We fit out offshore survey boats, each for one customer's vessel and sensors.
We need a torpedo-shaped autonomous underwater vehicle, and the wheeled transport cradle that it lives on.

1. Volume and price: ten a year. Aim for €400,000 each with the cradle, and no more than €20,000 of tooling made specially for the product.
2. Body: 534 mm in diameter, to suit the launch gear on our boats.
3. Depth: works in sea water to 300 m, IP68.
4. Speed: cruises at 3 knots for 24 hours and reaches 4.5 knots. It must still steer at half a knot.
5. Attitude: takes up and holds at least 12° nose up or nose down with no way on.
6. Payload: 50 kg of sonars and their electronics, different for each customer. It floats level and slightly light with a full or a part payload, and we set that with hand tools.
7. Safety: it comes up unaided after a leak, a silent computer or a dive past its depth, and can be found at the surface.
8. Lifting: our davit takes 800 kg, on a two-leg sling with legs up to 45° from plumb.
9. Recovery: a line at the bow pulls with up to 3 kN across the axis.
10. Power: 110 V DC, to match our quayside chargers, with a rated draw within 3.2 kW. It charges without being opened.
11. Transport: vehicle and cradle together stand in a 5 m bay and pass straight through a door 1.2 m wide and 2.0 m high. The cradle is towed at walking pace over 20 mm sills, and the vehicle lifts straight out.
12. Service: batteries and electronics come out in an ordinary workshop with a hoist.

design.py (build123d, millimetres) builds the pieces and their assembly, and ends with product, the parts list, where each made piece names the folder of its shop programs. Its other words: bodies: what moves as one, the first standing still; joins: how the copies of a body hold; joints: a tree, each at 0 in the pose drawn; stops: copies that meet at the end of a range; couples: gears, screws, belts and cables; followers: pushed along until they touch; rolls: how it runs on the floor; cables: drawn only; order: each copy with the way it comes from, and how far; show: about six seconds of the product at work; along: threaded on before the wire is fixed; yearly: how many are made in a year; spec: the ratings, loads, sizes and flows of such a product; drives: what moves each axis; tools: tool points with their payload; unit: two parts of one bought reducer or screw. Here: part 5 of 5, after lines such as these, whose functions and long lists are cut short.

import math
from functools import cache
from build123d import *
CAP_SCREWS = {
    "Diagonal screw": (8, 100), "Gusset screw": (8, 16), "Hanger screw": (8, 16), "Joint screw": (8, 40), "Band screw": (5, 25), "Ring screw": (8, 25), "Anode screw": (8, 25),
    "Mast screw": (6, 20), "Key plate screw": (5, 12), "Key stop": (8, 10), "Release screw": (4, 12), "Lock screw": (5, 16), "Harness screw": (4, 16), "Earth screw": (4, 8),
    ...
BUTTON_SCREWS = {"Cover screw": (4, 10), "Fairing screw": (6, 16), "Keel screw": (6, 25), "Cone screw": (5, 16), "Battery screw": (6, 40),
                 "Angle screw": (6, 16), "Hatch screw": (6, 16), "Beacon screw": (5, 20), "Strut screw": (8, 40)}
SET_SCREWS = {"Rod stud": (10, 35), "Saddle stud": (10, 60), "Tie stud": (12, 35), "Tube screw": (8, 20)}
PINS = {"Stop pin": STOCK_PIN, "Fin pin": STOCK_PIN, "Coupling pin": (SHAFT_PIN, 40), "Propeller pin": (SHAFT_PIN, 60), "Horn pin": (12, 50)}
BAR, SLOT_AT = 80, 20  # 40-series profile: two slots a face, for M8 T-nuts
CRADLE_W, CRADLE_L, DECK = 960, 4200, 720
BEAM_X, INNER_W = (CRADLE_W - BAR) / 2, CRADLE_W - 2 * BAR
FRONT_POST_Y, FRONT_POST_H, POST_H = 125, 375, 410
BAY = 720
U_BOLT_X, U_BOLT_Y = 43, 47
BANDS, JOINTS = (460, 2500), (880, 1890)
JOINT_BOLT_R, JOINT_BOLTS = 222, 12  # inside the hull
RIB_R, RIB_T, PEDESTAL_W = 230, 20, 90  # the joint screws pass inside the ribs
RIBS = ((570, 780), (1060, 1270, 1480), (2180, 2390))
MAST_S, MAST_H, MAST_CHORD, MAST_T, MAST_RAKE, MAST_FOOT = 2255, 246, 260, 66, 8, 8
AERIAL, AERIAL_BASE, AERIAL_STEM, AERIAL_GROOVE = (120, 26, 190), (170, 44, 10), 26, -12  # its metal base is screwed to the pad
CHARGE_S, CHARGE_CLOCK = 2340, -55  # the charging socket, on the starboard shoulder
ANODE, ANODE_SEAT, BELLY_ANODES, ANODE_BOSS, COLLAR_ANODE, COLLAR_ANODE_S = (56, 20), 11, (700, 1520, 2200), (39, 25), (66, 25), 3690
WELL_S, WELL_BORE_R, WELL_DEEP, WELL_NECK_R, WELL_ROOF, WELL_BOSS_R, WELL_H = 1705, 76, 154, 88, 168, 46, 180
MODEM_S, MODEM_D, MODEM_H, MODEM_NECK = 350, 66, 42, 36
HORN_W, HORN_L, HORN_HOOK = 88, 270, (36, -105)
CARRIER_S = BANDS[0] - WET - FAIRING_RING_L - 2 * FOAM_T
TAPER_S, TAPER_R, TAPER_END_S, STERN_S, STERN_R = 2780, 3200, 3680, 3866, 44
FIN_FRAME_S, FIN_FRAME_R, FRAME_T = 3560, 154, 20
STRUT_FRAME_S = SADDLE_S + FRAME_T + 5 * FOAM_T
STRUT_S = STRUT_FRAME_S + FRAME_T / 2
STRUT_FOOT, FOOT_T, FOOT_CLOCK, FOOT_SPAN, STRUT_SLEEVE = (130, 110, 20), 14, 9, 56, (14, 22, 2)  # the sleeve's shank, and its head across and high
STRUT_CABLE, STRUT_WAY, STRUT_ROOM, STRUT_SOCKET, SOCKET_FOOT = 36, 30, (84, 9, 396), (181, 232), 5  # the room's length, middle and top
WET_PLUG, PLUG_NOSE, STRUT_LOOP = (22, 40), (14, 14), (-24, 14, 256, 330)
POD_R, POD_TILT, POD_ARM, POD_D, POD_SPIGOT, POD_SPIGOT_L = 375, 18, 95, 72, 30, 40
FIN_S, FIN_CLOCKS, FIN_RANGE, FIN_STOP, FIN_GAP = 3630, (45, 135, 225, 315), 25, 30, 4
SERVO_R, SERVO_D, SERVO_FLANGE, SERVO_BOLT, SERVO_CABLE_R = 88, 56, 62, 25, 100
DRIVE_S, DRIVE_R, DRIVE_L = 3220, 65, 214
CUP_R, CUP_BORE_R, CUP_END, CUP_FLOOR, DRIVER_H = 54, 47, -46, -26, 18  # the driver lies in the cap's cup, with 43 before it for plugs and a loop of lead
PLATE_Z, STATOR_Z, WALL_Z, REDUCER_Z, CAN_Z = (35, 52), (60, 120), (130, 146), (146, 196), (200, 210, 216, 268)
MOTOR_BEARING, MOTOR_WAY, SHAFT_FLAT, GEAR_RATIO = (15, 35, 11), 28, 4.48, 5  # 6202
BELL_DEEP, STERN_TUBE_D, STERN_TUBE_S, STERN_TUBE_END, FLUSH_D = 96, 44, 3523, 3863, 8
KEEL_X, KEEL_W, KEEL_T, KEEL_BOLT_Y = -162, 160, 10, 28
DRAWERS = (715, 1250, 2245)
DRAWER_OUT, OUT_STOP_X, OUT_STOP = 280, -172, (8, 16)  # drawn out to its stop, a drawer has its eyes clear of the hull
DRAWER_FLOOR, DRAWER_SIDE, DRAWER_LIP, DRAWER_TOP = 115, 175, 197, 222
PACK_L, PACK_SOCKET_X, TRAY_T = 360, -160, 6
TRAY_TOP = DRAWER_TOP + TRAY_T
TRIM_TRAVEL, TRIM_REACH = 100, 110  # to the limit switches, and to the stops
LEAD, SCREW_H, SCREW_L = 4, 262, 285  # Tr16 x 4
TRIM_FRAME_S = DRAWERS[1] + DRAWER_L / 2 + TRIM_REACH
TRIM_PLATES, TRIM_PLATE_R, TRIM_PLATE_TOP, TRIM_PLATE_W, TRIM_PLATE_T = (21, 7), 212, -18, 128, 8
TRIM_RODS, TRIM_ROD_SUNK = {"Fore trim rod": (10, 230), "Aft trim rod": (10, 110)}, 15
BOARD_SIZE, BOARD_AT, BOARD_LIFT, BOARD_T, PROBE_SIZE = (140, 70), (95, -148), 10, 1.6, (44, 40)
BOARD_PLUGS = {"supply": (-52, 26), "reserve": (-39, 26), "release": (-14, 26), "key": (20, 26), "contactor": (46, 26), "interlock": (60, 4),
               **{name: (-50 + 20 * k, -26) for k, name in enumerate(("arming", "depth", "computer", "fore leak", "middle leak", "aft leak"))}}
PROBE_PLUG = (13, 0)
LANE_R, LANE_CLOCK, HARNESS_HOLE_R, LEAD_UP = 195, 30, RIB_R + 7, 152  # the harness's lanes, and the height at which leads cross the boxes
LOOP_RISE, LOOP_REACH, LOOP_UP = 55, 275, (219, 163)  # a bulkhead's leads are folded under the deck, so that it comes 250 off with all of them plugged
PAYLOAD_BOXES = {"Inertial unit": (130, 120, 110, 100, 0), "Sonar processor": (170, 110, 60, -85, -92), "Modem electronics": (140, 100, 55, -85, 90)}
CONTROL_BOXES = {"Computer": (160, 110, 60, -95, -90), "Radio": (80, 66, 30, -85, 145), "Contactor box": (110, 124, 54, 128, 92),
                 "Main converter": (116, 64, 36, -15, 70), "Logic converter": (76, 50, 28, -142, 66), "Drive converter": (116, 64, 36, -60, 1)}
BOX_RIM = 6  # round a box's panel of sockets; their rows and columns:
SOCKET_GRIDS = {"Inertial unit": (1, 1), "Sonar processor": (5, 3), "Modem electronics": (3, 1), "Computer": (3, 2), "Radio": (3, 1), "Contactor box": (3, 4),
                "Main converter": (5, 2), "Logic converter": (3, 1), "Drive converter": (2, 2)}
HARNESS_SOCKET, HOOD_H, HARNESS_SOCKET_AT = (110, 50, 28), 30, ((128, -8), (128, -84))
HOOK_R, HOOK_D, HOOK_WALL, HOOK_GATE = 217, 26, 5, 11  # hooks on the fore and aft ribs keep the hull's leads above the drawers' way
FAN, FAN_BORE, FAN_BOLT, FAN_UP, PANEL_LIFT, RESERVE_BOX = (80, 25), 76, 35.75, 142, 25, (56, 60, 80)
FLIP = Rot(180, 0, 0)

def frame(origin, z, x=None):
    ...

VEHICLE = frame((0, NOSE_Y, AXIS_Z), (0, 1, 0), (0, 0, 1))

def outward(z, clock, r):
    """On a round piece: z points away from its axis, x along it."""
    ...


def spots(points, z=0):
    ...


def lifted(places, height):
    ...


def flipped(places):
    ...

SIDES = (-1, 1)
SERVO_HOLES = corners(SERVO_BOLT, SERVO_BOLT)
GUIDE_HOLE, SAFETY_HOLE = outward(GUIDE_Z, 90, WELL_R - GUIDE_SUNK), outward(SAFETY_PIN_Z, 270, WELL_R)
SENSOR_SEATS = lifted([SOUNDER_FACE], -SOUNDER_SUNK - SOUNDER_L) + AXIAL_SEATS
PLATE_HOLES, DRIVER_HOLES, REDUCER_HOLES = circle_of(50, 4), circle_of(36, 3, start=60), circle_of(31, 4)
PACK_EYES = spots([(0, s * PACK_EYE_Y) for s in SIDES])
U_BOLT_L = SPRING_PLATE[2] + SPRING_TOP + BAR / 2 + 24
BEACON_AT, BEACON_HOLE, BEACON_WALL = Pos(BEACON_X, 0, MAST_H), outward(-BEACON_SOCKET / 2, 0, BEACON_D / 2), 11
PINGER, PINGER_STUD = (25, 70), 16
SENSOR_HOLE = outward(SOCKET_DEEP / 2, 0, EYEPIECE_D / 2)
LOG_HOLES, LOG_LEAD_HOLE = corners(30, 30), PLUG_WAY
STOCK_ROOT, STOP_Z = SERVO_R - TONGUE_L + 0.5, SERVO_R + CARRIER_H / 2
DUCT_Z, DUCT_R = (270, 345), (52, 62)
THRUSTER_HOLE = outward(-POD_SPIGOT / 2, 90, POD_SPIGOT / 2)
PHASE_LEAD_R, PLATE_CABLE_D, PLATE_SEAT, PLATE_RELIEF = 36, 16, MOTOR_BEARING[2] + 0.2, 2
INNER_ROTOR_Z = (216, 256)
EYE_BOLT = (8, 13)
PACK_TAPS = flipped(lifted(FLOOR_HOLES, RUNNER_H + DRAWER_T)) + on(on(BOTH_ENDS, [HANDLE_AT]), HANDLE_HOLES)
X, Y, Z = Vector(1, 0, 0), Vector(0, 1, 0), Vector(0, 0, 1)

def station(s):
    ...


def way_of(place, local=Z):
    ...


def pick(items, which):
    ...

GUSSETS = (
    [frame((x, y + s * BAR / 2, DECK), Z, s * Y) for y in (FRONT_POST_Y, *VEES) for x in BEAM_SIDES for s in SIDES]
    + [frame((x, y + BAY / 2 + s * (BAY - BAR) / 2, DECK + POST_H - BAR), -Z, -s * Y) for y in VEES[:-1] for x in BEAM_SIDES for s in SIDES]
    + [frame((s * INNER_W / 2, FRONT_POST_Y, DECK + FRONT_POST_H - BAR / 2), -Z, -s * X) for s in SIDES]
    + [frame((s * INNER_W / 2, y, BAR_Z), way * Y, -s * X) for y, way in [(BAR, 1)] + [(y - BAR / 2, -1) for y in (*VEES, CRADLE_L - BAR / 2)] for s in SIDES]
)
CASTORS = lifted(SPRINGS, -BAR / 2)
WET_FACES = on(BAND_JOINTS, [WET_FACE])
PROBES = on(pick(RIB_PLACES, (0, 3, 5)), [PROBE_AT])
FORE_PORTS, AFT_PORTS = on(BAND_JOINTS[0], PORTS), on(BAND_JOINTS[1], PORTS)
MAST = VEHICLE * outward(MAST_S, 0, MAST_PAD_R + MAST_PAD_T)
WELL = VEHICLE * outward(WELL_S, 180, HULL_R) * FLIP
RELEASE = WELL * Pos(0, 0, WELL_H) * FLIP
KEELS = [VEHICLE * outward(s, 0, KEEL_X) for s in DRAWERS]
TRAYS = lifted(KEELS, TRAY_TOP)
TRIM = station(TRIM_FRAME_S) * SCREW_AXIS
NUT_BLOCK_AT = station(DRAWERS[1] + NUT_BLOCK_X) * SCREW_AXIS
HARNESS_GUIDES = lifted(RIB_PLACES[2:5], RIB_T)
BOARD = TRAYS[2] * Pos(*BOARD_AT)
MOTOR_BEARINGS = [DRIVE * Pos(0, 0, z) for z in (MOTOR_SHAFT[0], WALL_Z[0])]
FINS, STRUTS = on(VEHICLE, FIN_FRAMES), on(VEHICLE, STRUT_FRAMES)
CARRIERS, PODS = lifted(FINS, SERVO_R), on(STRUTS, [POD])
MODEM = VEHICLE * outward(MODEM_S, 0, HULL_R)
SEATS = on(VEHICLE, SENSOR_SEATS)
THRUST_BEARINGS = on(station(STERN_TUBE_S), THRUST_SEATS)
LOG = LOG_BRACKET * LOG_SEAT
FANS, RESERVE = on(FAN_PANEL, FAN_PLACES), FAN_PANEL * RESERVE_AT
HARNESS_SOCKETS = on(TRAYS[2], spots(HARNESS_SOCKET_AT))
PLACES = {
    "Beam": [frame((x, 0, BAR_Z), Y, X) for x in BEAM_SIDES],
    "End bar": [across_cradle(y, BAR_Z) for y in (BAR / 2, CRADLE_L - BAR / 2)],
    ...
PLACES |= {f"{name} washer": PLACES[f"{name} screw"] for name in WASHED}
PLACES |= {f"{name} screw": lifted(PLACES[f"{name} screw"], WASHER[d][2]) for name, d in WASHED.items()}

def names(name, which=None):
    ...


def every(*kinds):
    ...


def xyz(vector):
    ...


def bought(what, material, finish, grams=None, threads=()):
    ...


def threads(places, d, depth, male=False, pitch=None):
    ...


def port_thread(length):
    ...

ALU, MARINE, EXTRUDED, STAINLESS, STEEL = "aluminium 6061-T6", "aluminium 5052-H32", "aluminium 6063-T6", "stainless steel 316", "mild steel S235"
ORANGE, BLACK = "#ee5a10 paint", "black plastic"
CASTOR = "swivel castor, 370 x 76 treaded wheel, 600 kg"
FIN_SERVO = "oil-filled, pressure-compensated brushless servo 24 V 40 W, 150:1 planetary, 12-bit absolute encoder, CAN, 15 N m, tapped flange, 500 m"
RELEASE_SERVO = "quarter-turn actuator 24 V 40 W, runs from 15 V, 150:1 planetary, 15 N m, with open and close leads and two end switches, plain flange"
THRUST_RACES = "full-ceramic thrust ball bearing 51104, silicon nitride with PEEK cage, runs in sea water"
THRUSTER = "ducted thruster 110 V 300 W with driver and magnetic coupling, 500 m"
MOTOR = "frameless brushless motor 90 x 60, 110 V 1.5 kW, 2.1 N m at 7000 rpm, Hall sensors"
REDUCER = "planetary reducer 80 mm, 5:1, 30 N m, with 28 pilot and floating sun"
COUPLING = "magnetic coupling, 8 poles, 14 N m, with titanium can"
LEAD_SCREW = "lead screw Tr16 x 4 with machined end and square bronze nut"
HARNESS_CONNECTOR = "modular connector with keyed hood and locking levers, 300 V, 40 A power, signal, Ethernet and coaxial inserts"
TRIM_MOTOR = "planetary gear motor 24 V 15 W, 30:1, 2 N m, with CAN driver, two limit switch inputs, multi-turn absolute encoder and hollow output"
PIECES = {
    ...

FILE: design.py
    "U-bolt": bought("square U-bolt M10 x 86, grade 8.8", "bolt steel 23MnB4", "zinc steel", threads=threads(flipped(spots([(s * U_BOLT_X, 0) for s in SIDES], -U_BOLT_L)), 10, 35, True)),
    "Castor plate": bought(CASTOR, STEEL, "#27549c paint"),
    "Castor fork": bought(CASTOR, STEEL, "#27549c paint"),
    "Castor brake": bought(CASTOR, STEEL, "zinc steel"),
    "Wheel": bought(CASTOR, "cast iron", "#a3261c paint", 4200),
    "Tyre": bought(CASTOR, "rubber NR", "#2b2a24 plastic", 3600),
    "Connector": bought("wet-mate bulkhead connector 5/8-18 with keyed plug and seal, 300 V 25 A, 500 m", STAINLESS, "black rubber", 110, port_thread(20)),
    "Blank plug": bought("sealed blanking plug 5/8-18", STAINLESS, "stainless steel", threads=port_thread(16)),
    "Relief valve": bought("pressure relief valve 5/8-18, 0.7 bar", STAINLESS, "stainless steel", 90, port_thread(16)),
    "Water probe": bought("conductivity, temperature and depth probe 5/8-18, 12 V 0.5 W", "titanium grade 2", BLACK, 90, port_thread(16)),
    "Depth switch": bought("pressure switch with a sealed reference, closes at 31 +- 0.5 bar over the atmosphere, proof 50 bar, 5/8-18, 24 V", STAINLESS, "stainless steel", 80, port_thread(16)),
    "Arming switch": bought("pressure switch with a sealed reference, closes at 0.3 bar over the atmosphere, proof 50 bar, 5/8-18, 24 V", STAINLESS, "stainless steel", 70, port_thread(16)),
    "Pinger": bought("self-powered locator pinger 37.5 kHz, starts when wet, M12 stud, 500 m", ALU, BLACK, 90, threads([Pos()], 12, PINGER_STUD, True)),
    "Beacon": bought("self-powered recovery strobe and satellite beacon, starts at the surface, 500 m", "PC", "#dcdcd6 plastic", 180, threads([BEACON_HOLE], 5, 10)),
    "Vacuum port": bought("vacuum test port with cap, 5/8-18", ALU, ORANGE, 45, port_thread(16)),
    "Key switch": bought("three-pole magnetic key switch 5/8-18, off, charge and run, 24 V 1 A, 500 m", STAINLESS, "#7a3008 paint", 35, port_thread(16)),
    "Charging socket": bought("charging and data socket 5/8-18, its cap bridges an interlock pair, with seal, 300 V 25 A, 500 m", STAINLESS, ORANGE, 70, port_thread(16)),
    "Anode": bought("zinc disc anode {} x {}".format(*ANODE), "zinc", "zinc steel"),
    "Collar anode": bought(f"zinc clamp collar anode, {STERN_TUBE_D} bore", "zinc", "zinc steel"),  # its split and its own two screws are left undrawn
    "Aerial": bought("satellite and UHF aerial, potted on an aluminium pressure base, 500 m", ALU, "#9fb0a0 plastic", 750),
    "Safety pin": bought("ball-lock pin 8 x 30 with button handle", STAINLESS, "stainless steel"),
    "Handle": bought("bridge handle, 140 centres, 1200 N", ALU, "#17181b paint"),
    "Eye bolt": bought("lifting eye bolt M8, 140 kg, to DIN 580", STAINLESS, "stainless steel", threads=threads([Pos()], *EYE_BOLT, True)),
    "Drawer stop": bought("knurled thumb screw M8 x 16, to DIN 653", STAINLESS, "stainless steel", threads=threads([Pos()], *OUT_STOP, True)),
    "Strut socket": bought("wet-mate cable socket with foot, for a keyed 22 mm plug, 300 V 10 A, 500 m", STAINLESS, "black rubber", 120),
    "Thruster plug": bought("keyed wet-mate plug 22 mm, moulded on the thruster's lead, 300 V 10 A, 500 m", "rubber CR", "black rubber", 40),
    "Strut sleeve": bought(f"headed compression limiter for M8, {STRUT_SLEEVE[0]} x {FOOT_T}", STAINLESS, "stainless steel"),
    "Thrust bearing outer": bought(THRUST_RACES, "ceramic", "dark grey plastic", 10),
    "Thrust bearing inner": bought(THRUST_RACES, "ceramic", "dark grey plastic", 6),
    "Release servo": bought(RELEASE_SERVO, ALU, BLACK, 520),
    "Release output": bought(RELEASE_SERVO, STAINLESS, "stainless steel", 100),
    "Fin servo": bought(FIN_SERVO, ALU, BLACK, 520, threads(SERVO_HOLES, 4, 6)),
    "Fin output": bought(FIN_SERVO, STAINLESS, "stainless steel", 100),
    "Battery": bought("lithium battery pack 110 V 6 kWh with protection, thermistors, fuse, enable loop, CAN and two lifting bosses", "PC", "#2f5f9e plastic", 46000,
                      threads(PACK_TAPS, 6, 15) + threads(lifted(PACK_EYES, TRAY_TOP), EYE_BOLT[0], 16)),
    "Board spacer": bought(f"spacer 3.2 x 6 x {BOARD_LIFT}", "PA6", "white plastic"),
    "Keel washer": bought("large washer M6, to ISO 7093", STAINLESS, "stainless steel"),
    "Panel spacer": bought(f"spacer 6.4 x 20 x {PANEL_LIFT}", "PA6-GF30", BLACK),
    "Fan": bought("guarded axial fan 80 x 25, 24 V 3 W, 70 m3/h, with speed signal", "PBT-GF30", BLACK, 110),
    "Harness socket": bought(HARNESS_CONNECTOR, "aluminium A380", "#8d9094 paint", 220),
    "Harness plug": bought(HARNESS_CONNECTOR, "aluminium A380", "#8d9094 paint", 180),
    "Lead screw": bought(LEAD_SCREW, "steel C45", "steel", threads=threads([Pos(0, 0, RIB_T + 8)], 12, 8, True)),
    "Lead nut": bought(LEAD_SCREW, "phosphor bronze", "bronze"),
    "Trim motor": bought(TRIM_MOTOR, STEEL, BLACK, 650),
    "Trim output": bought(TRIM_MOTOR, STEEL, "steel", 40),
    "Limit switch": bought("flat inductive proximity switch 24 V, 5 mm range", "PBT-GF30", "yellow plastic", 12),
    "Sounder": bought("echo sounder 200 kHz, 24 V 3 W, 500 m", "acetal (POM)", BLACK, 260, threads([SENSOR_HOLE], 6, 12)),
    "Lamp": bought("subsea LED lamp 24 V 15 W, 500 m", ALU, "#e8b93c paint", 380, threads([SENSOR_HOLE], 6, 13)),
    "Camera": bought("subsea dome camera 24 V 4 W, 500 m", ALU, "#a9ada4 paint", 400, threads([SENSOR_HOLE], 6, 13)),
    "Sonar": bought("forward-looking scanning sonar 700 kHz, 24 V 4 W, 500 m", ALU, BLACK, 330, threads([SENSOR_HOLE], 6, 13)),
    "Modem": bought("through-hull acoustic modem transducer with nut, 500 m", "rubber CR", "#1c1e22 plastic", 420, threads([Pos(0, 0, -3)], MODEM_NECK, 19, True, 1.5)),
    "Modem nut": bought("lock nut M36 x 1.5", STAINLESS, "stainless steel", threads=threads([Pos(0, 0, 10)], MODEM_NECK, 10, pitch=1.5)),
    "Doppler log": bought("Doppler velocity log 600 kHz, 24 V 6 W, 500 m", "acetal (POM)", BLACK, 3500, threads(LOG_HOLES, 6, 17)),
    "Thruster": bought(THRUSTER, ALU, "#17181b paint", 2300, threads([THRUSTER_HOLE], 6, 14)),
    "Thruster propeller": bought(THRUSTER, "PA6-GF30", "#5a2a22 plastic", 110),
    "Motor driver": bought("potted brushless motor driver 110 V 25 A with CAN", ALU, BLACK, 220),
    "Stator": bought(MOTOR, "electrical steel M270-35A", "copper", 1750),
    "Rotor": bought(MOTOR, STEEL, "steel", 680),
    "Reducer case": bought(REDUCER, STEEL, "blackened steel", 1100, threads(flipped(lifted(REDUCER_HOLES, REDUCER_Z[0])), 5, 12)),
    "Reducer input": bought(REDUCER, STEEL, "steel", 70),
    "Reducer output": bought(REDUCER, STEEL, "steel", 330, threads([Pos(0, 0, INNER_ROTOR_Z[1] - 6)], 6, 14)),
    "Inner rotor": bought(COUPLING, STAINLESS, "stainless steel", 580),
    "Coupling can": bought(COUPLING, "titanium grade 2", "steel", 390),
    "Outer rotor": bought(COUPLING, STAINLESS, "stainless steel", 1200),
    "Propeller": bought("four-blade propeller 210 x 190, 20 bore, pin drive", STAINLESS, "#26272a paint"),
}

CORNERS = ("front starboard", "front port", "rear starboard", "rear port")
FIN_NAMES = ("upper port fin", "lower port fin", "lower starboard fin", "upper starboard fin")
POD_NAMES = ("top thruster", "port thruster", "bottom thruster", "starboard thruster")
MOVING = {
    **{f"{corner} fork": names("Castor fork", [k]) + names("Castor brake", [k - 2] if k > 1 else []) for k, corner in enumerate(CORNERS)},
    **{f"{corner} wheel": names("Wheel", [k]) + names("Tyre", [k]) for k, corner in enumerate(CORNERS)},
    **{fin: [f"{kind}-{k + 1}" for kind in ("Fin", "Stock", "Stop pin", "Fin output")] + names("Fin pin", (2 * k, 2 * k + 1)) for k, fin in enumerate(FIN_NAMES)},
    **{pod: names("Thruster propeller", [k]) for k, pod in enumerate(POD_NAMES)},
    # Only magnets join the inner rotor to the outer, through the can; one body
    "propeller": every("Propeller", "Propeller shaft", "Propeller pin", "Coupling pin", "Spinner", "Spinner screw", "Spinner washer", "Thrust bearing inner",
                       "Outer rotor", "Inner rotor", "Rotor screw", "Reducer output"),
    "motor rotor": every("Rotor", "Motor shaft", "Motor bearing inner", "Reducer input"),
    "trim mass": ["Drawer-2", "Battery-2", "Runner-3", "Runner-4", *names("Battery screw", range(6, 12)), *names("Battery washer", range(6, 12)),
                  *names("Tray screw", range(4, 8)), "Handle-2", *names("Handle screw", (2, 3)), *names("Eye bolt", (2, 3)),
                  *every("Trim lid", "Nut block", "Block screw", "Lead nut")],
    "trim screw": every("Lead screw", "Lead screw nut", "Trim bearing inner", "Trim output"),
    "release key": every("Release key", "Key clip", "Release output") + names("Stem O-ring", (0, 1)),
    "safety pin": every("Safety pin"),
    "drop weight": every("Weight", "Key plate", "Key plate screw"),
}
IN_MOTION = {copy for body in MOVING.values() for copy in body}
BODIES = {"hull": [copy for copy in every(*PLACES) if copy not in IN_MOTION], **MOVING}


def joint(name, kind, base, body, place, **more):
    return {"name": name, "type": kind, "on": base, "moves": body, "at": xyz(place.position), "axis": xyz(way_of(place)), **more}


DROP, PIN_PULL = 200, 60
JOINT_LIST = [
    *[joint(f"{corner} swivel", "hinge", "hull", f"{corner} fork", place) for corner, place in zip(CORNERS, CASTORS)],
    *[joint(f"{corner} wheel", "hinge", f"{corner} fork", f"{corner} wheel", place) for corner, place in zip(CORNERS, PLACES["Wheel"])],
    *[joint(fin, "hinge", "hull", fin, place, range=[-FIN_RANGE, FIN_RANGE]) for fin, place in zip(FIN_NAMES, lifted(FINS, STOP_Z))],
    *[joint(pod, "hinge", "hull", pod, place) for pod, place in zip(POD_NAMES, lifted(PODS, DUCT_Z[0]))],
    joint("propeller", "hinge", "hull", "propeller", station(STERN_S)),
    joint("motor rotor", "hinge", "hull", "motor rotor", MOTOR_BEARINGS[1]),
    joint("trim", "slide", "hull", "trim mass", NUT_BLOCK_AT, range=[-TRIM_REACH, TRIM_REACH]),
    joint("trim screw", "hinge", "hull", "trim screw", TRIM),
    joint("safety pin", "slide", "hull", "safety pin", WELL * SAFETY_HOLE, range=[0, PIN_PULL], comes_out=True),
    joint("release", "hinge", "hull", "release key", RELEASE, range=[0, 90], after={"safety pin": PIN_PULL}),
    joint("drop", "slide", "hull", "drop weight", WELL * FLIP, range=[0, DROP], comes_out=True),
]

SECTION_TUBES = every("Fore tube", "Middle tube", "Aft tube")
# Every screw, stud and nut without a nylon insert goes in with thread locker, which no join names
JOINS = [
    # TIG welds, before the seal faces are cut and before paint; those of rings, pad and well run all round and are watertight
    *[[rib, SECTION_TUBES[section], "weld"] for rib, section in zip(names("Rib"), (0, 0, 1, 1, 1, 2, 2))],
    *[[ring, SECTION_TUBES[section], "weld"] for ring, section in zip(every("Band ring", "Spigot ring", "Socket ring", "Lifting eye", "Mast pad", "Well", "Trim frame"), (0, 2, 0, 2, 1, 1, 1, 2, 2, 1, 1))],
    *[[boss, tube, "weld"] for boss, tube in zip(names("Anode boss"), SECTION_TUBES)],
    *[[pad, bar, "glue"] for pad, bar in zip(every("Pad", "Rub strip"), every("Diagonal", "Rail"))],
    *[[cap, beam, "press"] for cap, beam in zip(names("End cap"), names("Beam", (1, 0, 1)))],
    *[[bush, f"Fin carrier-{k // 2 + 1}", "press"] for k, bush in enumerate(names("Fin bush"))],
    *[[pin, f"Stock-{k // 2 + 1}", "press"] for k, pin in enumerate(names("Fin pin"))],
    *[[pin, stock, "press"] for pin, stock in zip(names("Stop pin"), names("Stock"))],
    *[[bush, "Stern tube-1", "press"] for bush in names("Shaft bush")],
    *[[pin, "Propeller shaft-1", "press"] for pin in every("Coupling pin", "Propeller pin")],
    *[[ring, "Motor shaft-1", "press"] for ring in every("Rotor", "Motor bearing inner")],
    *[[ring, "Trim frame-1", "press"] for ring in names("Trim bearing outer")],
    ["Motor bearing outer-2", "Drive housing-1", "press"],
    ["Stator-1", "Drive housing-1", "glue"],
    ["Stern tube-1", "Coupling bell-1", "glue"],  # retaining compound, beside the set screw
    ["Collar anode-1", "Stern tube-1", "clamp"],
    *[[plug, wet_socket, "press"] for plug, wet_socket in zip(names("Thruster plug"), names("Strut socket"))],  # the rubber nose seals by its grip
    *[[dowel, bulkhead, "press"] for dowel, bulkhead in zip(names("Dowel"), names("Bulkhead"))],
    *[[pin, "Horn-1", "press"] for pin in names("Horn pin")],
    *[[cheek, "Sensor carrier-1", "glue"] for cheek in names("Cheek foam")],
    ["Modem-1", "Nose fairing-1", "glue"],  # bedded in sealant, and held by its nut
    *[[shell, pad, "rests"] for shell, k in (("Band ring-1", 0), ("Middle tube-1", 1), ("Aft tube-1", 2), ("Tail fairing-1", 3)) for pad in names("Pad", (2 * k, 2 * k + 1))],
]


# ---------------------------------------------------------------- order of assembly
def put(name, way, travel, which=None):
    """One step for the copies of a piece, or for a group, that come from this way in the product's frame."""
    return {"put": [name] if name[0] == "@" else names(name, which), "from": xyz(way), "travel": travel}


def fit(name, travel=None, which=None, way=Z, then=None):
    """Steps for copies that each come along an axis of their own; from inside the hull they go on by "then"."""
    travel, steps = travel or {**CAP_SCREWS, **BUTTON_SCREWS, **SET_SCREWS, **PINS}[name][1] + 12, {}
    for k in range(len(PLACES[name])) if which is None else which:
        steps.setdefault(tuple(xyz(way_of(PLACES[name][k], way))), []).append(f"{name}-{k + 1}")
    if then:
        return [{"put": alike, "path": [xyz(Vector(along) * travel), xyz(then)]} for along, alike in steps.items()]
    return [{"put": alike, "from": list(along), "travel": travel} for along, alike in steps.items()]


def washed(name, travel, which=None):
    return [*fit(f"{name} washer", travel, which), *fit(f"{name} screw", travel, which)]


def first(*kinds, k=0):
    return {"put": [f"{kind}-{k + 1}" for kind in kinds]}


def unit(kinds, k, way, travel):
    """The parts of one bought unit, which come together."""
    return {**first(*kinds, k=k), "from": xyz(way), "travel": travel}


def group(name, *steps):
    return {"group": name, "steps": list(steps)}


def run(k, count):
    return range(k * count, (k + 1) * count)


def loaded_bars(kind, length):
    """Each bar takes its T-nuts from one end before it goes in."""
    groups = []
    for k, place in enumerate(PLACES[kind]):
        inside = [(place.inverse() * nut * Pos(0, 0, -5)).position for nut in PLACES["T-nut"]]
        mine = [i for i, p in enumerate(inside) if max(abs(p.X), abs(p.Y)) < BAR / 2 and 0 < p.Z < length]
        groups.append(group(f"{kind} {k + 1}", first(kind, k=k), put("T-nut", way_of(place), length + 20, mine)))
    return groups


def gusset_screws():
    """They come into each gusset from the open side of its frame."""
    sides = {}
    for k, gusset in enumerate(GUSSETS):
        across = way_of(gusset, Y)
        sides.setdefault(tuple(xyz(across * math.copysign(150, across.dot(gusset.position - Y * BAY)))), []).extend(run(k, 4))
    return [step for side, which in sides.items() for step in fit("Gusset screw", 70, which, then=side)]


def bars(kind, way, travel, which=None):
    return [put(f"@{kind} {k + 1}", way, travel) for k in (range(len(PLACES[kind])) if which is None else which)]

CRADLE_ORDER = [
    *[step for kind, length in (("Beam", CRADLE_L), ("End bar", INNER_W), ("Crossbar", INNER_W), ("Front post", FRONT_POST_H), ("Post", POST_H), ("Rail", BAY - BAR), ("Top bar", INNER_W))
      for step in loaded_bars(kind, length)],
    {"put": ["@Beam 1"]}, *bars("End bar", X, 100), *bars("Crossbar", X, 100), *bars("Beam", X, 100, [1]),
    *bars("Front post", Z, 100), *bars("Post", Z, 100), *bars("Rail", Z, 150), *bars("Top bar", Z, 100),
    *fit("Gusset", 100, way=(X + Z).normalized()), *gusset_screws(),
    *fit("Diagonal", 120, way=X), *fit("Diagonal screw"), *fit("Pad", 20), *fit("Rub strip", 20), *fit("End cap", 20),
    put("Hanger", -Z, 100), *fit("Hanger screw", 80),
    put("Shackle bush", -Z, 100), put("Shackle", -Z, 120), put("Leaf spring", -Z, 200), *fit("Spring bolt", 110), *fit("Shackle bolt", 110), *fit("Spring nut", 30),
    put("Axle bar", -Z, 100), *fit("Spring plate", 20, then=X * 1100), {"put": names("U-bolt"), "path": [xyz(Z * (U_BOLT_L + 5)), xyz(X * 1100)]},
    *[{"put": [*names("Castor plate", [k]), *MOVING[f"{corner} fork"], *MOVING[f"{corner} wheel"]], "from": xyz(-Z), "travel": 60} for k, corner in enumerate(CORNERS)],
    *[step for side in (0, 1) for step in fit("U-bolt nut", 16, range(side, 16, 2), then=Y * (160 * side - 80))],
]


def drawer_steps(k, lid):
    return [first("Drawer", k=k), put("Battery", Z, 250, [k]), put("Runner", -Z, 30, run(k, 2)), *washed("Battery", 55, run(k, 6)), put(lid, Z, 40), *fit("Tray screw", which=run(k, 4)),
            *fit("Eye bolt", 30, run(k, 2)), *fit("Handle", 40, [k]), *fit("Handle screw", 60, run(k, 2))]


def stop_steps(k):
    return [put("Lock angle", -Z, 40, [k]), *fit("Angle screw", 50, run(k, 2)), *fit("Drawer lug", 50, [k])]


def probe_steps(k, out):
    return [{"put": names("Leak probe", [k]), "path": [xyz(Y * 30), xyz(Z * 150), xyz(out)]},
            {"put": names("Probe screw", run(k, 2)), "path": [xyz(Y * 30), xyz(Z * 150), xyz(out)]}]


def keel_steps(which, out):
    return [*fit("Keel washer", 10, which, then=out), *fit("Keel screw", which=which, then=out)]


def earth_step(k, out):
    return {"put": names("Earth screw", [k]), "path": [xyz(out * 15), xyz(-Z * 100), xyz(out * 150)]}


def hook_steps(k, out):
    path, skip = [xyz(out * 25), xyz(-Z * 100), xyz(out * 560)], 2 * len(HARNESS_GUIDES)
    return [{"put": names("Harness hook", run(k, 4)), "path": path}, *[{"put": names(kind, [skip + i for i in run(k, 4)]), "path": path} for kind in ("Harness washer", "Harness screw")]]


def bulkhead_steps(k):
    out = way_of(WET_FACES[k])
    return [first("Bulkhead", k=k), put("Dowel", -out, 30, [k]), put("Hull O-ring", -out, 80, run(k, 2)), put("Anode", out, 30, run(k, 2)), *fit("Anode screw", which=run(k, 2)),
            *fit("Rod stud", which=run(k, 4)), *fit("Earth screw", which=[3 + k])]


def ballast_steps(k):
    out, before, (rods, (_, length)) = way_of(WET_FACES[k]), sum(TRIM_PLATES[:k]), list(TRIM_RODS.items())[k]
    return [put(rods, out, 30), *[put("Trim plate", out, length, [before + i]) for i in range(TRIM_PLATES[k])], put("Trim nut", out, 60, run(k, 2))]


HULL_ORDER = [
    group("fore section", first("Fore tube"), put("Rib", -Y, 320, [1]), put("Rib", -Y, 120, [0]), put("Band ring", -Y, 30, [0]), put("Spigot ring", Y, 30, [0]), *fit("Anode boss", 30, [0]),
          *fit("Vacuum port", 30), *fit("Key switch", 30), earth_step(0, -Y), *hook_steps(0, Y), *probe_steps(0, -Y * 250), put("Short keel", -Y, 550, [0]),
          *keel_steps(range(4), -Y * 400), put("Hull O-ring", Y, 50, (4, 5))),
    group("aft section", first("Aft tube"), put("Rib", -Y, 310, [5]), put("Rib", Y, 100, [6]), put("Band ring", Y, 30, [1]), put("Spigot ring", -Y, 30, [1]), put("Mast pad", Z, 40),
          put("Lifting eye", Z, 30, [1]), *fit("Anode boss", 30, [2]), *fit("Charging socket", 30), earth_step(1, Y), earth_step(2, Y),
          *hook_steps(1, -Y), *probe_steps(2, Y * 450), put("Short keel", Y, 600, [1]), *keel_steps(range(4, 8), Y * 450), put("Hull O-ring", -Y, 50, (6, 7))),
    group("trim keel", first("Long keel"), put("Limit switch", Z, 20), *fit("Switch screw")),
    group("trim drawer", *drawer_steps(1, "Trim lid"), put("Nut block", Z, 30), *fit("Block screw"), unit(("Lead nut", "Lead screw"), 0, Z, 50)),
    group("gland", first("Key gland"), put("Gland O-ring", Z, 30)),
    group("key", first("Release key"), put("Stem O-ring", Z, 50, (0, 1)), put("@gland", Z, 50)),
    group("middle section", first("Middle tube"), put("Rib", -Y, 380, [3]), put("Rib", -Y, 170, [2]), put("Rib", Y, 400, [4]), put("Trim frame", Y, 310),
          put("Socket ring", -Y, 30, [0]), put("Socket ring", Y, 30, [1]), put("Well", -Z, 220), put("Lifting eye", Z, 30, [0]), *fit("Anode boss", 30, [1]),
          *[unit(("Trim bearing outer", "Trim bearing inner"), k, Y, 350) for k in range(2)],
          *[{"put": names(kind)[:2 * len(HARNESS_GUIDES)], "path": [xyz(Y * 25), xyz(-Z * 180), xyz(-Y * 700)]} for kind in ("Harness guide", "Harness washer", "Harness screw")],
          *probe_steps(1, -Y * 480), *fit("Key stop", 200), put("@key", -Z, 230), *fit("Key washer", 25, then=Y * 260), put("Key clip", Y, 260),
          {"put": names("Release O-ring"), "path": [xyz(Z * 20), xyz(Y * 260)]},
          {**first("Release servo", "Release output"), "path": [xyz(Z * 20), xyz(Y * 260)]}, *fit("Release screw", 70, then=Y * 260),
          {"put": ["@trim keel"], "path": [xyz(Z * 12), xyz(-Y * 750)]}, *keel_steps(range(8, 14), -Y * 650), put("@trim drawer", -Y, 780), *fit("Trim stop", then=-Y * 100),
          put("Lead screw nut", Y, 350), unit(("Trim motor", "Trim output"), 0, Y, 350), *fit("Trim motor screw", 350)),
    group("fore drawer", *drawer_steps(0, "Payload tray"), *stop_steps(0), *[put(box, Z, 30) for box in PAYLOAD_BOXES], *fit("Box screw", 120, range(6))),
    group("aft drawer", *drawer_steps(2, "Control tray"), *stop_steps(1), *[put(box, Z, 30) for box in CONTROL_BOXES], put("Harness socket", Z, 30),
          *fit("Panel spacer", 30), *fit("Fan panel", 30), *fit("Panel screw"), *fit("Fan", 30), *fit("Fan screw"), *fit("Reserve battery", 30), *fit("Box screw", 100, range(6, 24)),
          put("Board spacer", Z, 80), put("Safety board", Z, 80), *fit("Board screw", 80)),
    group("fore bulkhead", *bulkhead_steps(0), *fit("Tie stud"), *fit("Connector", 60, range(5)), *fit("Blank plug", 30), *fit("Water probe", 30), *fit("Relief valve", 30),
          put("Fairing ring", -Y, 60, [0]), *fit("Ring screw", 60, run(0, 8))),
    group("aft bulkhead", *bulkhead_steps(1), *fit("Connector", 60, range(5, 15)), *fit("Depth switch", 30), *fit("Arming switch", 30), put("Fairing ring", Y, 60, [1]),
          *fit("Ring screw", 60, run(1, 8)), *fit("Pinger", 30)),
    group("saddle", first("Saddle frame"), put("Log bracket", Y, 60), *fit("Bracket screw", 180), put("Doppler log", Y, 160), *fit("Log screw")),
]
DRIVE_ORDER = [
    group("motor rotor", first("Motor shaft"), put("Rotor", -Y, 90), unit(("Motor bearing outer", "Motor bearing inner"), 0, -Y, 20), unit(("Motor bearing outer", "Motor bearing inner"), 1, Y, 45)),
    group("drive cap", first("Drive cap"), put("Cap O-ring", Y, 20), *fit("Connector", 60, [15]), put("Motor driver", Y, 50), *fit("Driver screw", 60)),
    group("can", first("Coupling can"), put("Can O-ring", -Y, 20)),
    group("wet shaft", first("Propeller shaft"), put("Outer rotor", -Y, 30), *fit("Coupling pin")),
    group("bell", first("Coupling bell"), put("Stern tube", Y, 70), *fit("Tube screw", 60), put("Shaft bush", -Y, 130, [0]), put("Shaft bush", Y, 40, [1]),
          *[unit(("Thrust bearing outer", "Thrust bearing inner"), k, way_of(seat), 130) for k, seat in enumerate(THRUST_BEARINGS)], put("@wet shaft", -Y, 540)),
    *[group(f"{fin} carrier", first("Fin carrier", k=k), *fit("Fin bush", 30, run(k, 2)), unit(("Fin servo", "Fin output"), k, -way_of(FINS[k]), 30), *fit("Servo screw", which=run(k, 4)))
      for k, fin in enumerate(FIN_NAMES)],
    *[group(f"{pod} shoe", first("Strut shoe", k=k), *fit("Strut socket", 50, [k], -Z), *fit("Socket screw", which=run(k, 2))) for k, pod in enumerate(POD_NAMES)],
    *[group(f"{pod} strut", first("Strut", k=k), *fit("Strut sleeve", 20, run(k, 4)), unit(("Thruster", "Thruster propeller"), k, way_of(PODS[k]), POD_SPIGOT_L + 5), *washed("Pod", 35, [k]))
      for k, pod in enumerate(POD_NAMES)],
    group("stern", first("Drive housing"), unit(("Reducer case", "Reducer input", "Reducer output"), 0, Y, 90), *fit("Reducer screw", 170), put("Stator", -Y, 140),
          put("@motor rotor", -Y, 190), put("Bearing plate", -Y, 70), *fit("Plate screw", 80), put("@drive cap", -Y, 60), *fit("Cap screw"),
          put("Inner rotor", Y, 50), *fit("Rotor screw"), put("@can", Y, 80), put("@bell", Y, 80), put("Fin frame", Y, 420), *fit("Drive screw"),
          *fit("Anode", 30, (4, 5)), *fit("Anode screw", which=(4, 5)),
          *[put(f"@{fin} carrier", Y, 400) for fin in FIN_NAMES], *fit("Carrier screw"), put("Collar anode", Y, 280)),
]
VEHICLE_ORDER = [
    {"put": ["@middle section"]}, put("@fore section", -Y, 60), *fit("Joint screw", 500, run(0, JOINT_BOLTS)), put("@aft section", Y, 60), *fit("Joint screw", 700, run(1, JOINT_BOLTS)),
    *fit("Joint cover", 20, way=X), *fit("Cover screw"),
    put("@fore drawer", -Y, 500), put("@aft drawer", Y, 500), *fit("Lock screw", 100), *[step for k, way in enumerate((-Y, Y)) for step in fit("Drawer stop", 32, [k], then=way * 120)],
    *fit("Harness plug", 15, then=Y * 220), put("@fore bulkhead", -Y, 80), put("@aft bulkhead", Y, 80), *fit("Band half", 300, way=Y), *fit("Band screw", 110),
    put("Saddle rod", Y, 60), *ballast_steps(1), *fit("Saddle stud"), put("Collar foam", Y, 190, (2, 3)), put("Shoulder foam", Y, 140, (2, 3)), put("@saddle", Y, 60),
    put("Tail rod", Y, 60), *[put("Shoulder foam", Y, 500, run(k, 2)) for k in (2, 3)], *[put("Foam block", Y, 500, run(k, 2)) for k in range(3)],
    put("Strut frame", Y, 40), *fit("Frame screw", which=range(4)), *[put(f"@{pod} shoe", Y, 30) for pod in POD_NAMES], *fit("Shoe screw"),
    *fit("Rod stud", which=range(8, 12)), put("Stay", Y, 40), put("@stern", Y, 450), *fit("Frame screw", 120, range(4, 8)),
    put("Tail fairing", Y, 1450), *fit("Fairing screw", which=run(1, 12)), *fit("Tail screw", 100), *fit("Stock", 80), *fit("Stop pin", 70), put("Tail cone", Y, 400), *washed("Cone", 35),
    *fit("Fin", 200), *fit("Fin pin"), *fit("Thruster plug", 30), *[put(f"@{pod} strut", way_of(strut), 100) for pod, strut in zip(POD_NAMES, STRUTS)], *fit("Strut screw"),
    *fit("Hatch", 30, way=X), *fit("Hatch screw"),
    put("Propeller", Y, 80), *fit("Propeller pin"), put("Spinner", Y, 30), *washed("Spinner", 100),
    put("Nose rod", -Y, 60), put("Tie rod", -Y, 60), *ballast_steps(0), put("Collar foam", -Y, 270, (0, 1)), put("Shoulder foam", -Y, 230, (0, 1)), put("Bow foam", -Y, 130),
    put("@sensors", -Y, 240), *washed("Rod", 60), put("Cheek foam", -Y, 180), put("@nose", -Y, 460), *fit("Fairing screw", which=run(0, 12)), put("@horn", -Y, 60), *washed("Horn", 290),
    put("Mast O-ring", Z, 20), put("@aerial", Z, 50), *fit("Aerial screw", 200), put("@mast", Z, 210), *washed("Mast", 280),
    *fit("Anode", 30, (6, 7, 8)), *fit("Anode screw", which=(6, 7, 8)),
    {**put("@weight", -Z, 200), "turn": {"at": xyz(WELL.position), "axis": xyz(Z), "angle": 90}}, *fit("Guide screw", 40), *fit("Safety pin", PIN_PULL),
]
ORDER = [
    *HULL_ORDER, *DRIVE_ORDER,
    group("sensors", first("Sensor carrier"), *fit("Sounder", 50), *fit("Lamp", 50), *fit("Camera", 50), *fit("Sonar", 50), *washed("Sensor", 30), put("Line bar", -Y, 30), *washed("Bar", 200)),
    group("nose", first("Nose fairing"), put("Modem", Z, 40), *fit("Modem nut", 40, then=Y * 120)),
    group("horn", first("Horn"), *fit("Horn pin")),
    group("aerial", first("Aerial"), put("Stem O-ring", -Z, 30, [2])),
    group("mast", first("Mast"), put("Beacon", Z, 160), *washed("Beacon", 35)),
    group("weight", first("Weight"), put("Key plate", Z, 20), *fit("Key plate screw")),
    group("vehicle", *VEHICLE_ORDER),
    *CRADLE_ORDER,
    put("@vehicle", Z, 900),
]


# ---------------------------------------------------------------- harness, in the vehicle's frame: (up, port, station)
def in_vehicle(place, *heights):
    return [tuple((VEHICLE.inverse() * place * Pos(0, 0, h)).position) for h in heights]


def polar(r, clock, s):
    return r * math.cos(math.radians(clock)), r * math.sin(math.radians(clock)), s


def laid(d, points, body="hull"):
    """The way of a cable along straight runs, with a bend of over three diameters at each corner."""
    points = [(VEHICLE * Pos(p)).position for p in points]
    runs = [(b - a).normalized() for a, b in zip(points, points[1:])]
    way = [(points[0], runs[0])]
    for corner, before, after in zip(points[1:], runs, runs[1:]):
        reach = max(3.05 * d * math.tan(math.radians(before.get_angle(after)) / 2), 2)
        way += [(corner - before * reach, before), (corner + after * reach, after)]
    return [[body, xyz(at), xyz(along)] for at, along in way + [(points[-1], runs[-1])]]


def cable(d, start, end=()):
    """From one lead-out to another."""
    return {"d": d, "finish": "black rubber", "through": laid(d, [*start, *end[::-1]])}


def lane(clock, start):
    """Under the deck, through the guides and the joints' rings: the packs' cables to starboard, all others to port."""
    return [polar(LANE_R, clock, s) for s in (start, JOINTS[1] + 100)]


def hooked(d, seat, *stations, side=1):
    """Along one of the twelve seats round the inside of the hooks."""
    (up, port, _), (du, dp, _) = polar(HOOK_R, side * LANE_CLOCK, 0), polar((HOOK_D - d - 1) / 2, 30 * seat, 0)
    return [(up + du, port + dp, s) for s in stations]


def socket(box, k, clear=None):
    (length, width, height, _, _), (rows, columns) = {**PAYLOAD_BOXES, **CONTROL_BOXES}[box], SOCKET_GRIDS[box]
    at = Pos((length - 2 * BOX_RIM) * ((k // columns + 0.5) / rows - 0.5), (width - 2 * BOX_RIM) * ((k % columns + 0.5) / columns - 0.5))
    return in_vehicle(PLACES[box][0] * at, height, height + clear if clear else max(height + 32, LEAD_UP - KEEL_X - TRAY_TOP))


def hood(which, seat, clear=25):
    return in_vehicle(PLACES["Harness plug"][which] * Pos(25 + 10 * (seat % 3), 10 * (seat // 3) - 15), HOOD_H, HOOD_H + clear)


def tray_side(which, y, z, reach=56):
    """Out of the front end of a harness socket, and up."""
    tip, (up, port, s) = in_vehicle(HARNESS_SOCKETS[which] * frame((-HARNESS_SOCKET[0] / 2, y, z), -X), 0, reach)
    return [tip, (up, port, s), (LEAD_UP, port, s)]


def board_plug(name):
    """Up, and forward past the hoods."""
    (up, port, s), = in_vehicle(BOARD * Pos(*BOARD_PLUGS[name]), BOARD_LIFT + BOARD_T)
    level = up + 50 + BOARD_PLUGS[name][0] / 3
    return [(up, port, s), (level, port, s), (level, port, DRAWERS[2] + 8)]


def reserve_lead(side):
    tip, (up, port, s) = in_vehicle(RESERVE * Pos(12 * side, 0), RESERVE_BOX[2], RESERVE_BOX[2] + 30)
    return [tip, (up, port, s), (LEAD_UP + 20, port, s)]


def service_loop(k, port):
    """From a bulkhead's dry side up under the deck, inward, and folded back. It pays out as the bulkhead is drawn off."""
    place, inward = (FORE_PORTS, AFT_PORTS)[k][port], (1, -1)[k]
    (up, side, s), = in_vehicle(place, -44 if place in PLACES["Connector"] else -16)
    rise, fold, spread = BANDS[k] + inward * LOOP_RISE, BANDS[k] + inward * LOOP_REACH, side + (up - 135) / 4
    return [(up, side, s), (up, side, rise), (LOOP_UP[0], spread, rise + inward * max(up - 150, 0)), *[(level, spread, fold) for level in LOOP_UP]]


def hull_lead(d, start, seat, hook_at=RIBS[2][0] - 60):
    """Through the aft hooks, and down into the hull's hood."""
    end = hood(1, seat)
    return cable(d, start + hooked(d, seat, hook_at, end[0][2]), end)


def fore_lead(d, start, seat, clock):
    """Through the fore hooks, and along its lane."""
    return start + hooked(d, seat, start[-1][2], RIBS[0][1] + 30, side=math.copysign(1, clock)) + lane(clock, JOINTS[0])


def power_lead(d, start, seat, k, hook_at=RIBS[2][0] - 60):
    """Through the starboard hooks, and down to a plug at the contactor box's open end."""
    end = socket("Contactor box", k, 20)
    return cable(d, start + hooked(d, seat, hook_at, end[0][2], side=-1), end)


def bonding_strap(k):
    """Tinned copper braid from a bulkhead to the nearest rib, hanging in a loop beside the drawer."""
    (bulkhead, rib), side = [in_vehicle(screw, 4, 22) for screw in pick(PLACES["Earth screw"], (3 + k, k))], (1, -1)[k]
    return {**cable(4, bulkhead + [polar(RIB_R - 8, side * 66, end[1][2]) for end in (bulkhead, rib)], rib), "finish": "zinc steel"}


def wet_side(port_place):
    return in_vehicle(port_place, 52, 90)


def bilge(s, end, side, k):
    """From under the keel into the gap beside the drawers, along it, and up past the tray."""
    up, port = -154 + 4 * k, side * (131 + 4 * k)
    return [(-205, side * 95, s), (up, port, s), (up, port, end), (-85, side * 208, end), (110, side * 208, end)]


def leak_lead(k, seat):
    (plug, clear), rise = in_vehicle(PROBES[k] * Pos(*PROBE_PLUG), BOARD_T, 50), RIBS[2][1] - 60 - 8 * k
    return hull_lead(4, [plug, clear, *bilge(clear[2], rise, 1, k)], seat, rise)


def limit_lead(k):
    """To its input on the trim motor's driver."""
    switch, clear = in_vehicle(PLACES["Limit switch"][k], 0, -43)
    end = in_vehicle(TRIM * outward(RIB_T + 100 + 16 * k, -90, 0), 21, 80)
    return cable(4, [switch, clear, *bilge(clear[2], end[0][2], -1, k)], end)


def nose_lead(k, port):
    """Out behind the carrier, and up before the trim plates."""
    seat, along = Vector(in_vehicle(SEATS[k], 0)[0]), way_of(SENSOR_SEATS[k])
    up, side, s = seat + along * ((CARRIER_S + 12 - seat.Z) / along.Z)
    end = wet_side(FORE_PORTS[port])
    return cable(6, [tuple(seat), (up, side, s)] + [(50, side if k else -36, s)] * (up < 0), end)


def trim_battery_lead():
    """It rolls in a free loop as the battery slides."""
    s, up = DRAWERS[1] + PACK_SOCKET_X, 140
    fixed = power_lead(10, [(up, -70, s - 50), (up, -70, s + 60), *lane(-30, s + 130)], 2, 9)
    return {**fixed, "through": laid(10, [pack_socket(1)[0], (up, 0, s), (up, 70, s), (up, 70, s - 50)], "trim mass") + fixed["through"]}


def pack_socket(k):
    return in_vehicle(KEELS[k] * Pos(PACK_SOCKET_X, 0), DRAWER_TOP + 18, LEAD_UP - KEEL_X + 10)


def thruster_feed(k, port):
    """Down the channel and through the strut frame, to the socket under a strut."""
    turn, clock = STRUT_S + STRUT_CABLE, 90 * k - 60 * (k % 2)
    return cable(6, wet_side(AFT_PORTS[port]) + [polar(BUNDLE_R, clock, s) for s in (STRUT_FRAME_S - 150, turn)], [polar(r, 90 * k, turn) for r in (STRUT_SOCKET[0], 135)])


def thruster_lead(k):
    """From its plug round a spare loop in the strut."""
    front, back, low, high = STRUT_LOOP
    way = [(STRUT_CABLE, 0, STRUT_SOCKET[1] + WET_PLUG[1]), (STRUT_CABLE, 4, high), (front, 7, high), (front, 0, low), (back, -7, low),
           (back, -4, POD_R - back * math.tan(math.radians(POD_TILT)))]
    return cable(6, [in_vehicle(STRUTS[k] * Pos(point), 0)[0] for point in way], in_vehicle(PODS[k], -POD_SPIGOT_L))


def servo_lead(k, port):
    """Along the drive, through the fin frame between two carriers, and into the servo's side."""
    clock, reach = FIN_CLOCKS[k], SERVO_CABLE_R / math.sqrt(2)
    way = [polar(BUNDLE_R, clock, s) for s in (STRUT_FRAME_S - 250, DRIVE_S + 80)] + [polar(SERVO_CABLE_R, clock - 45, s) for s in (FIN_FRAME_S - 60, FIN_S)]
    return cable(6, wet_side(AFT_PORTS[port]) + way, in_vehicle(FINS[k] * Pos(0, SERVO_D / 2), reach))


THRUSTER_PORTS, SERVO_PORTS, DRIVE_PORT, LOG_PORT = (1, 3, 7, 5), (6, 9, 11, 8), 4, 10
BUNDLE_R, DRIVER_FACE = 78, DRIVE_S + CUP_FLOOR + DRIVER_H
TAIL_LEADS = [9 if port == DRIVE_PORT else 6 if place in PLACES["Connector"] else 4 for port, place in enumerate(AFT_PORTS)]
CHARGE_LEAD, INTERLOCK_LEAD = (in_vehicle(PLACES["Charging socket"][0] * Pos(x, 0), -16, -reach) for x, reach in ((3, 56), (-5, 29)))
# Rails
#   110 V, 50 A: three 6 kWh packs in parallel, each on its own 10 mm cable to the contactor box; charged through the capped socket and a diode.
#     The packs' own relays close only while the key switch closes their enable loop. The rail floats: an earth core in each of its cables and a lead to an
#     earth screw on a rib bond all metal to the contactor box, whose insulation monitor opens the contactor. A strap bonds each bulkhead, with its anodes, to the hull.
#     Behind the contactor: main motor driver (14 A rated, 25 A peak; 9 mm cable, then phases and Hall lines to the stator),
#     four thrusters (2.7 A rated, 5 A peak each; 6 mm cables by the strut sockets) and the drive converter (3.3 A). Before it: main and logic converters.
#   24 V for drives, 16 A: drive converter, whose fused outlets also carry CAN. Four fin servos (1.7 A, 3 A peak, with their encoders) and the trim motor
#     (0.7 A, 1.1 A peak, with its encoder; its driver feeds and reads both limit switches): 13.1 A at most.
#   24 V for instruments, 16 A: main converter, likewise with CAN. Doppler log, sonar processor (inertial unit, modem electronics and transducer, sonar, camera, lamp, sounder,
#     water probe), two fans (0.3 A), the reserve's charger (0.3 A), and the safety board with the contactor's coil (0.2 A) and the release (3 A peak): 7.9 A at most.
#   12 V, 8 A: logic converter. Computer (2.1 A; CAN to converters and contactor box, Ethernet to sonar processor, serial line to the safety board) and radio (0.4 A; aerial).
#   19.2 V reserve, 1.5 Ah: safety board and release. Full, it stands at 21.9 V, so it gives nothing while the main converter runs; the board reports its voltage.
#   Beacon and pinger have cells of their own.
# Stop circuit: the key switch has three poles and three positions. The first pole lies in series with the contactor's coil, which feeds propeller, thrusters, fins and trim,
#   and closes only at "run". The second switches the safety board and the release, and the third the packs; both close at "charge" and at "run". With the key out, nothing is live on deck.
#   The coil's circuit also passes the link in the charging socket's cap, so no drive can start while that is off, whatever key and software say.
#   Below 3 m the arming switch keeps the board on, and only there does it drop the weight by itself: on a leak, or when the computer falls silent.
#   The depth switch fires the release and opens the contactor without the board's controller or its regulator. On command the board opens and locks the release, and reads its end switches.
#   Both pressure switches have sealed references, so the hull's vacuum doesn't shift them.
#   No drive has a brake: the lead screw locks itself, and the servos hold the fins.
# Opening: a bulkhead is drawn 250 off on its service loops, and a hand frees the tail's hood, or the nose's six plugs, and the strap. The aft drawer then comes out
#   once the hull's hood and four plugs at its open end are off, the fore drawer after three plugs.
CABLES = [
    # on the aft tray
    cable(10, pack_socket(2), socket("Contactor box", 3)), cable(6, socket("Contactor box", 6), socket("Main converter", 9)),
    cable(5, socket("Contactor box", 7), socket("Logic converter", 2)), cable(6, socket("Contactor box", 5), socket("Drive converter", 1)),
    cable(4, socket("Main converter", 6), socket("Drive converter", 0)), cable(5, socket("Logic converter", 1), socket("Computer", 1)),
    cable(4, socket("Logic converter", 0), socket("Radio", 0)), cable(4, socket("Computer", 0), socket("Radio", 1)),
    cable(4, socket("Computer", 3), socket("Main converter", 2)), cable(4, socket("Computer", 2), socket("Contactor box", 2)),
    *[cable(4, in_vehicle(fan * frame((0, FAN[0] / 2, FAN[1] / 2), Y), 0, 20), socket("Main converter", k)) for k, fan in enumerate(FANS)],
    cable(4, reserve_lead(-1), socket("Main converter", 3)), cable(5, reserve_lead(1) + [(LEAD_UP + 20, 60, DRAWERS[2])], board_plug("reserve")),
    cable(5, socket("Main converter", 4), board_plug("supply")), cable(4, socket("Contactor box", 0), board_plug("contactor")), cable(4, socket("Computer", 4), board_plug("computer")),
    # behind the tail's socket: motor, thrusters, servos, log and the two pressure switches
    cable(9, tray_side(0, 16, 19, 38), socket("Contactor box", 1)), cable(9, tray_side(0, 6, 19, 48), socket("Contactor box", 4)),
    cable(9, tray_side(0, -4, 19, 38), socket("Drive converter", 3)), cable(6, tray_side(0, -12, 19), socket("Main converter", 7)),
    cable(4, tray_side(0, -18, 22), board_plug("depth")), cable(4, tray_side(0, -18, 16, 62), board_plug("arming")),
    # behind the hull's socket: payload supply, Ethernet, trim motor, aerial and the safety board's lines
    cable(6, tray_side(1, 17, 14, 62), socket("Main converter", 5)), cable(6, tray_side(1, -7, 14, 62), socket("Computer", 5)),
    cable(5, tray_side(1, -15, 14, 62), socket("Drive converter", 2)), cable(5, tray_side(1, 1, 14, 62), socket("Radio", 2)), cable(6, tray_side(1, 9, 14, 62), board_plug("release")),
    *[cable(4, tray_side(1, 18 - 7 * k, 22), board_plug(name)) for k, name in enumerate(("key", "interlock", "fore leak", "middle leak", "aft leak"))],
    # along the hull
    power_lead(10, fore_lead(10, pack_socket(0), 6, -36), 6, 10), trim_battery_lead(), power_lead(9, CHARGE_LEAD, 10, 11, CHARGE_S),
    cable(4, in_vehicle(PLACES["Earth screw"][2], 4, 30), socket("Contactor box", 8)),
    hull_lead(6, fore_lead(6, socket("Sonar processor", 0, 25), 2, 27), 0), hull_lead(6, fore_lead(6, socket("Sonar processor", 1, 25), 10, 24), 10),
    hull_lead(4, fore_lead(4, in_vehicle(PLACES["Key switch"][0], -16, -40), 5, 36), 3),
    hull_lead(5, in_vehicle(TRIM, RIB_T + 130, RIB_T + 170) + lane(20, TRIM_FRAME_S + 260), 8), limit_lead(0), limit_lead(1),
    hull_lead(6, in_vehicle(RELEASE, -56, -96) + lane(30, WELL_S + 70), 2), *[leak_lead(k, 4 + k) for k in range(len(PROBES))],
    hull_lead(5, [*in_vehicle(MAST, -AERIAL_STEM, -48), polar(RIB_R + 10, 18, MAST_S)], 1, MAST_S),
    hull_lead(4, INTERLOCK_LEAD + [polar(RIB_R + 12, clock, INTERLOCK_LEAD[0][2]) for clock in (-30, -5, 18)], 11, INTERLOCK_LEAD[0][2]),
    # forward
    cable(6, socket("Sonar processor", 13), socket("Inertial unit", 0)), cable(6, socket("Sonar processor", 14), socket("Modem electronics", 2)),
    cable(6, service_loop(0, 4), socket("Modem electronics", 0)), cable(4, service_loop(0, 1), socket("Sonar processor", 2)), bonding_strap(0),
    *[cable(5, service_loop(0, port), socket("Sonar processor", k)) for k, port in zip((4, 3, 5, 8), (6, 7, 9, 11))],
    cable(6, wet_side(FORE_PORTS[4]), in_vehicle(MODEM, -22)),
    *[nose_lead(k, port) for k, port in enumerate((6, 7, 11, 9))],
    # aft
    *[cable(d, service_loop(1, port), hood(0, port % 3 * 4 + port // 3, 39)) for port, d in enumerate(TAIL_LEADS)], bonding_strap(1),
    cable(6, wet_side(AFT_PORTS[LOG_PORT]), in_vehicle(LOG, 0, 100)),
    cable(9, wet_side(AFT_PORTS[DRIVE_PORT]), in_vehicle(PLACES["Connector"][-1], 52, 200)),
    cable(5, in_vehicle(PLACES["Connector"][-1], -44, -64), [polar(32, 90, DRIVER_FACE + z) for z in (0, 26)]),
    # three quarters of a turn of slack let the cap be held off while the motor is plugged in
    cable(8, [polar(PHASE_LEAD_R - 4, 143, DRIVER_FACE + 10), *[polar(PHASE_LEAD_R, clock, DRIVER_FACE + 10) for clock in (225, 315, 45)]], [polar(PHASE_LEAD_R, 45, DRIVE_S + STATOR_Z[0])]),
    *[thruster_feed(k, port) for k, port in enumerate(THRUSTER_PORTS)], *[thruster_lead(k) for k in range(len(PODS))],
    *[servo_lead(k, port) for k, port in enumerate(SERVO_PORTS)],
]

RUDDER, ELEVATOR = (1, -1, -1, 1), (1, 1, -1, -1)


def steer(signs, angle):
    return {fin: sign * angle for fin, sign in zip(FIN_NAMES, signs)}


def screws_at(turns):
    return {"propeller": 360 * turns, **{pod: 540 * turns for pod in POD_NAMES}}


product = {
    "name": "Type 534 autonomous underwater vehicle on its transport cradle",
    "yearly": 10,
    "pieces": PIECES,
    "bodies": BODIES,
    "joins": JOINS,
    "joints": JOINT_LIST,
    "stops": [{"joint": "trim", "at": -TRIM_REACH, "between": ["Runner-3", "Trim stop-2"]}, {"joint": "trim", "at": TRIM_REACH, "between": ["Trim lid-1", "Trim frame-1"]},
              *[{"joint": "release", "at": at, "between": ["Release key-1", stop]} for at, stop in zip((0, 90), names("Key stop"))],
              {"joint": "safety pin", "at": 0, "between": ["Safety pin-1", "Well-1"]}],
    "couples": [
        {"follows": "motor rotor", "drive": "propeller", "ratio": GEAR_RATIO, "between": ["Reducer input-1", "Reducer output-1"], "unit": True},
        {"follows": "trim screw", "drive": "trim", "ratio": -360 / LEAD, "between": ["Lead screw-1", "Lead nut-1"], "unit": True},
    ],
    "followers": [{"joint": "drop", "between": ["Key plate-1", "Release key-1"], "toward": 1}],  # the weight hangs on the key until that lines up with its slot
    "drives": [
        {"joint": "propeller", "by": ["Stator-1", "Rotor-1"], "rated": 10, "peak": 14, "speed": 8400},  # the coupling slips at the peak
        *[{"joint": fin, "by": [f"Fin servo-{k + 1}", f"Fin output-{k + 1}"], "rated": 15, "peak": 25, "speed": 30} for k, fin in enumerate(FIN_NAMES)],
        *[{"joint": pod, "by": [f"Thruster-{k + 1}", f"Thruster propeller-{k + 1}"], "rated": 1.1, "peak": 2, "speed": 14400} for k, pod in enumerate(POD_NAMES)],
        {"joint": "trim", "by": ["Trim motor-1", "Trim output-1"], "rated": 800, "peak": 1200, "speed": 3},
        {"joint": "release", "by": ["Release servo-1", "Release output-1"], "rated": 15, "peak": 25, "speed": 60},
    ],
    # The payload is rated as a whole: 13 kg of it are the sensors and boxes as drawn, and the other 37 take the place of 27 trim plates
    "tools": [{"on": "Payload tray-1", "at": xyz(TRAYS[0].position), "payload_kg": 50}],
    "rolls": {"along": [0, -1, 0], "wheels": [[f"{corner} wheel", f"Tyre-{k + 1}"] for k, corner in enumerate(CORNERS)]},
    "cables": CABLES,
    "order": ORDER,
    "show": [
        {"move": {"roll": 500}, "seconds": 1},
        {"move": {**screws_at(2), **steer(RUDDER, FIN_RANGE), "trim": -TRIM_TRAVEL}, "seconds": 1.2, "steady": True},
        {"move": {**screws_at(4), **steer(RUDDER, -FIN_RANGE), "trim": 0}, "seconds": 1.2, "steady": True},
        {"move": {**screws_at(6), **steer(ELEVATOR, FIN_RANGE), "trim": TRIM_TRAVEL}, "seconds": 1.2, "steady": True},
        {"move": {**screws_at(8), **steer(ELEVATOR, 0), "trim": 0}, "seconds": 1.2, "steady": True},
        {"move": {"safety pin": PIN_PULL}, "seconds": 0.4},
        {"move": {"release": 90}, "seconds": 0.8},
    ],
    "spec": {
        "grams": 860000, "volts": 110, "watts": 3200, "ip": 68,
        "loads": [{"on": "Propeller-1", "newtons": 360, "way": [0, -1, 0]}, {"joint": "propeller", "newton_metres": 14}, {"joint": FIN_NAMES[0], "newton_metres": 25},
                  {"joint": "trim", "newtons": 1200}, {"on": "Horn-1", "newtons": 3000, "way": [0, 0, 1], "at": xyz((VEHICLE * Pos(HORN_HOOK[0], 0, HORN_HOOK[1])).position)},
                  {"on": "Thruster-1", "newtons": 500, "way": [1, 0, 0], "at": xyz((PODS[0] * Pos(0, 0, DUCT_Z[1])).position)}],
    },
}
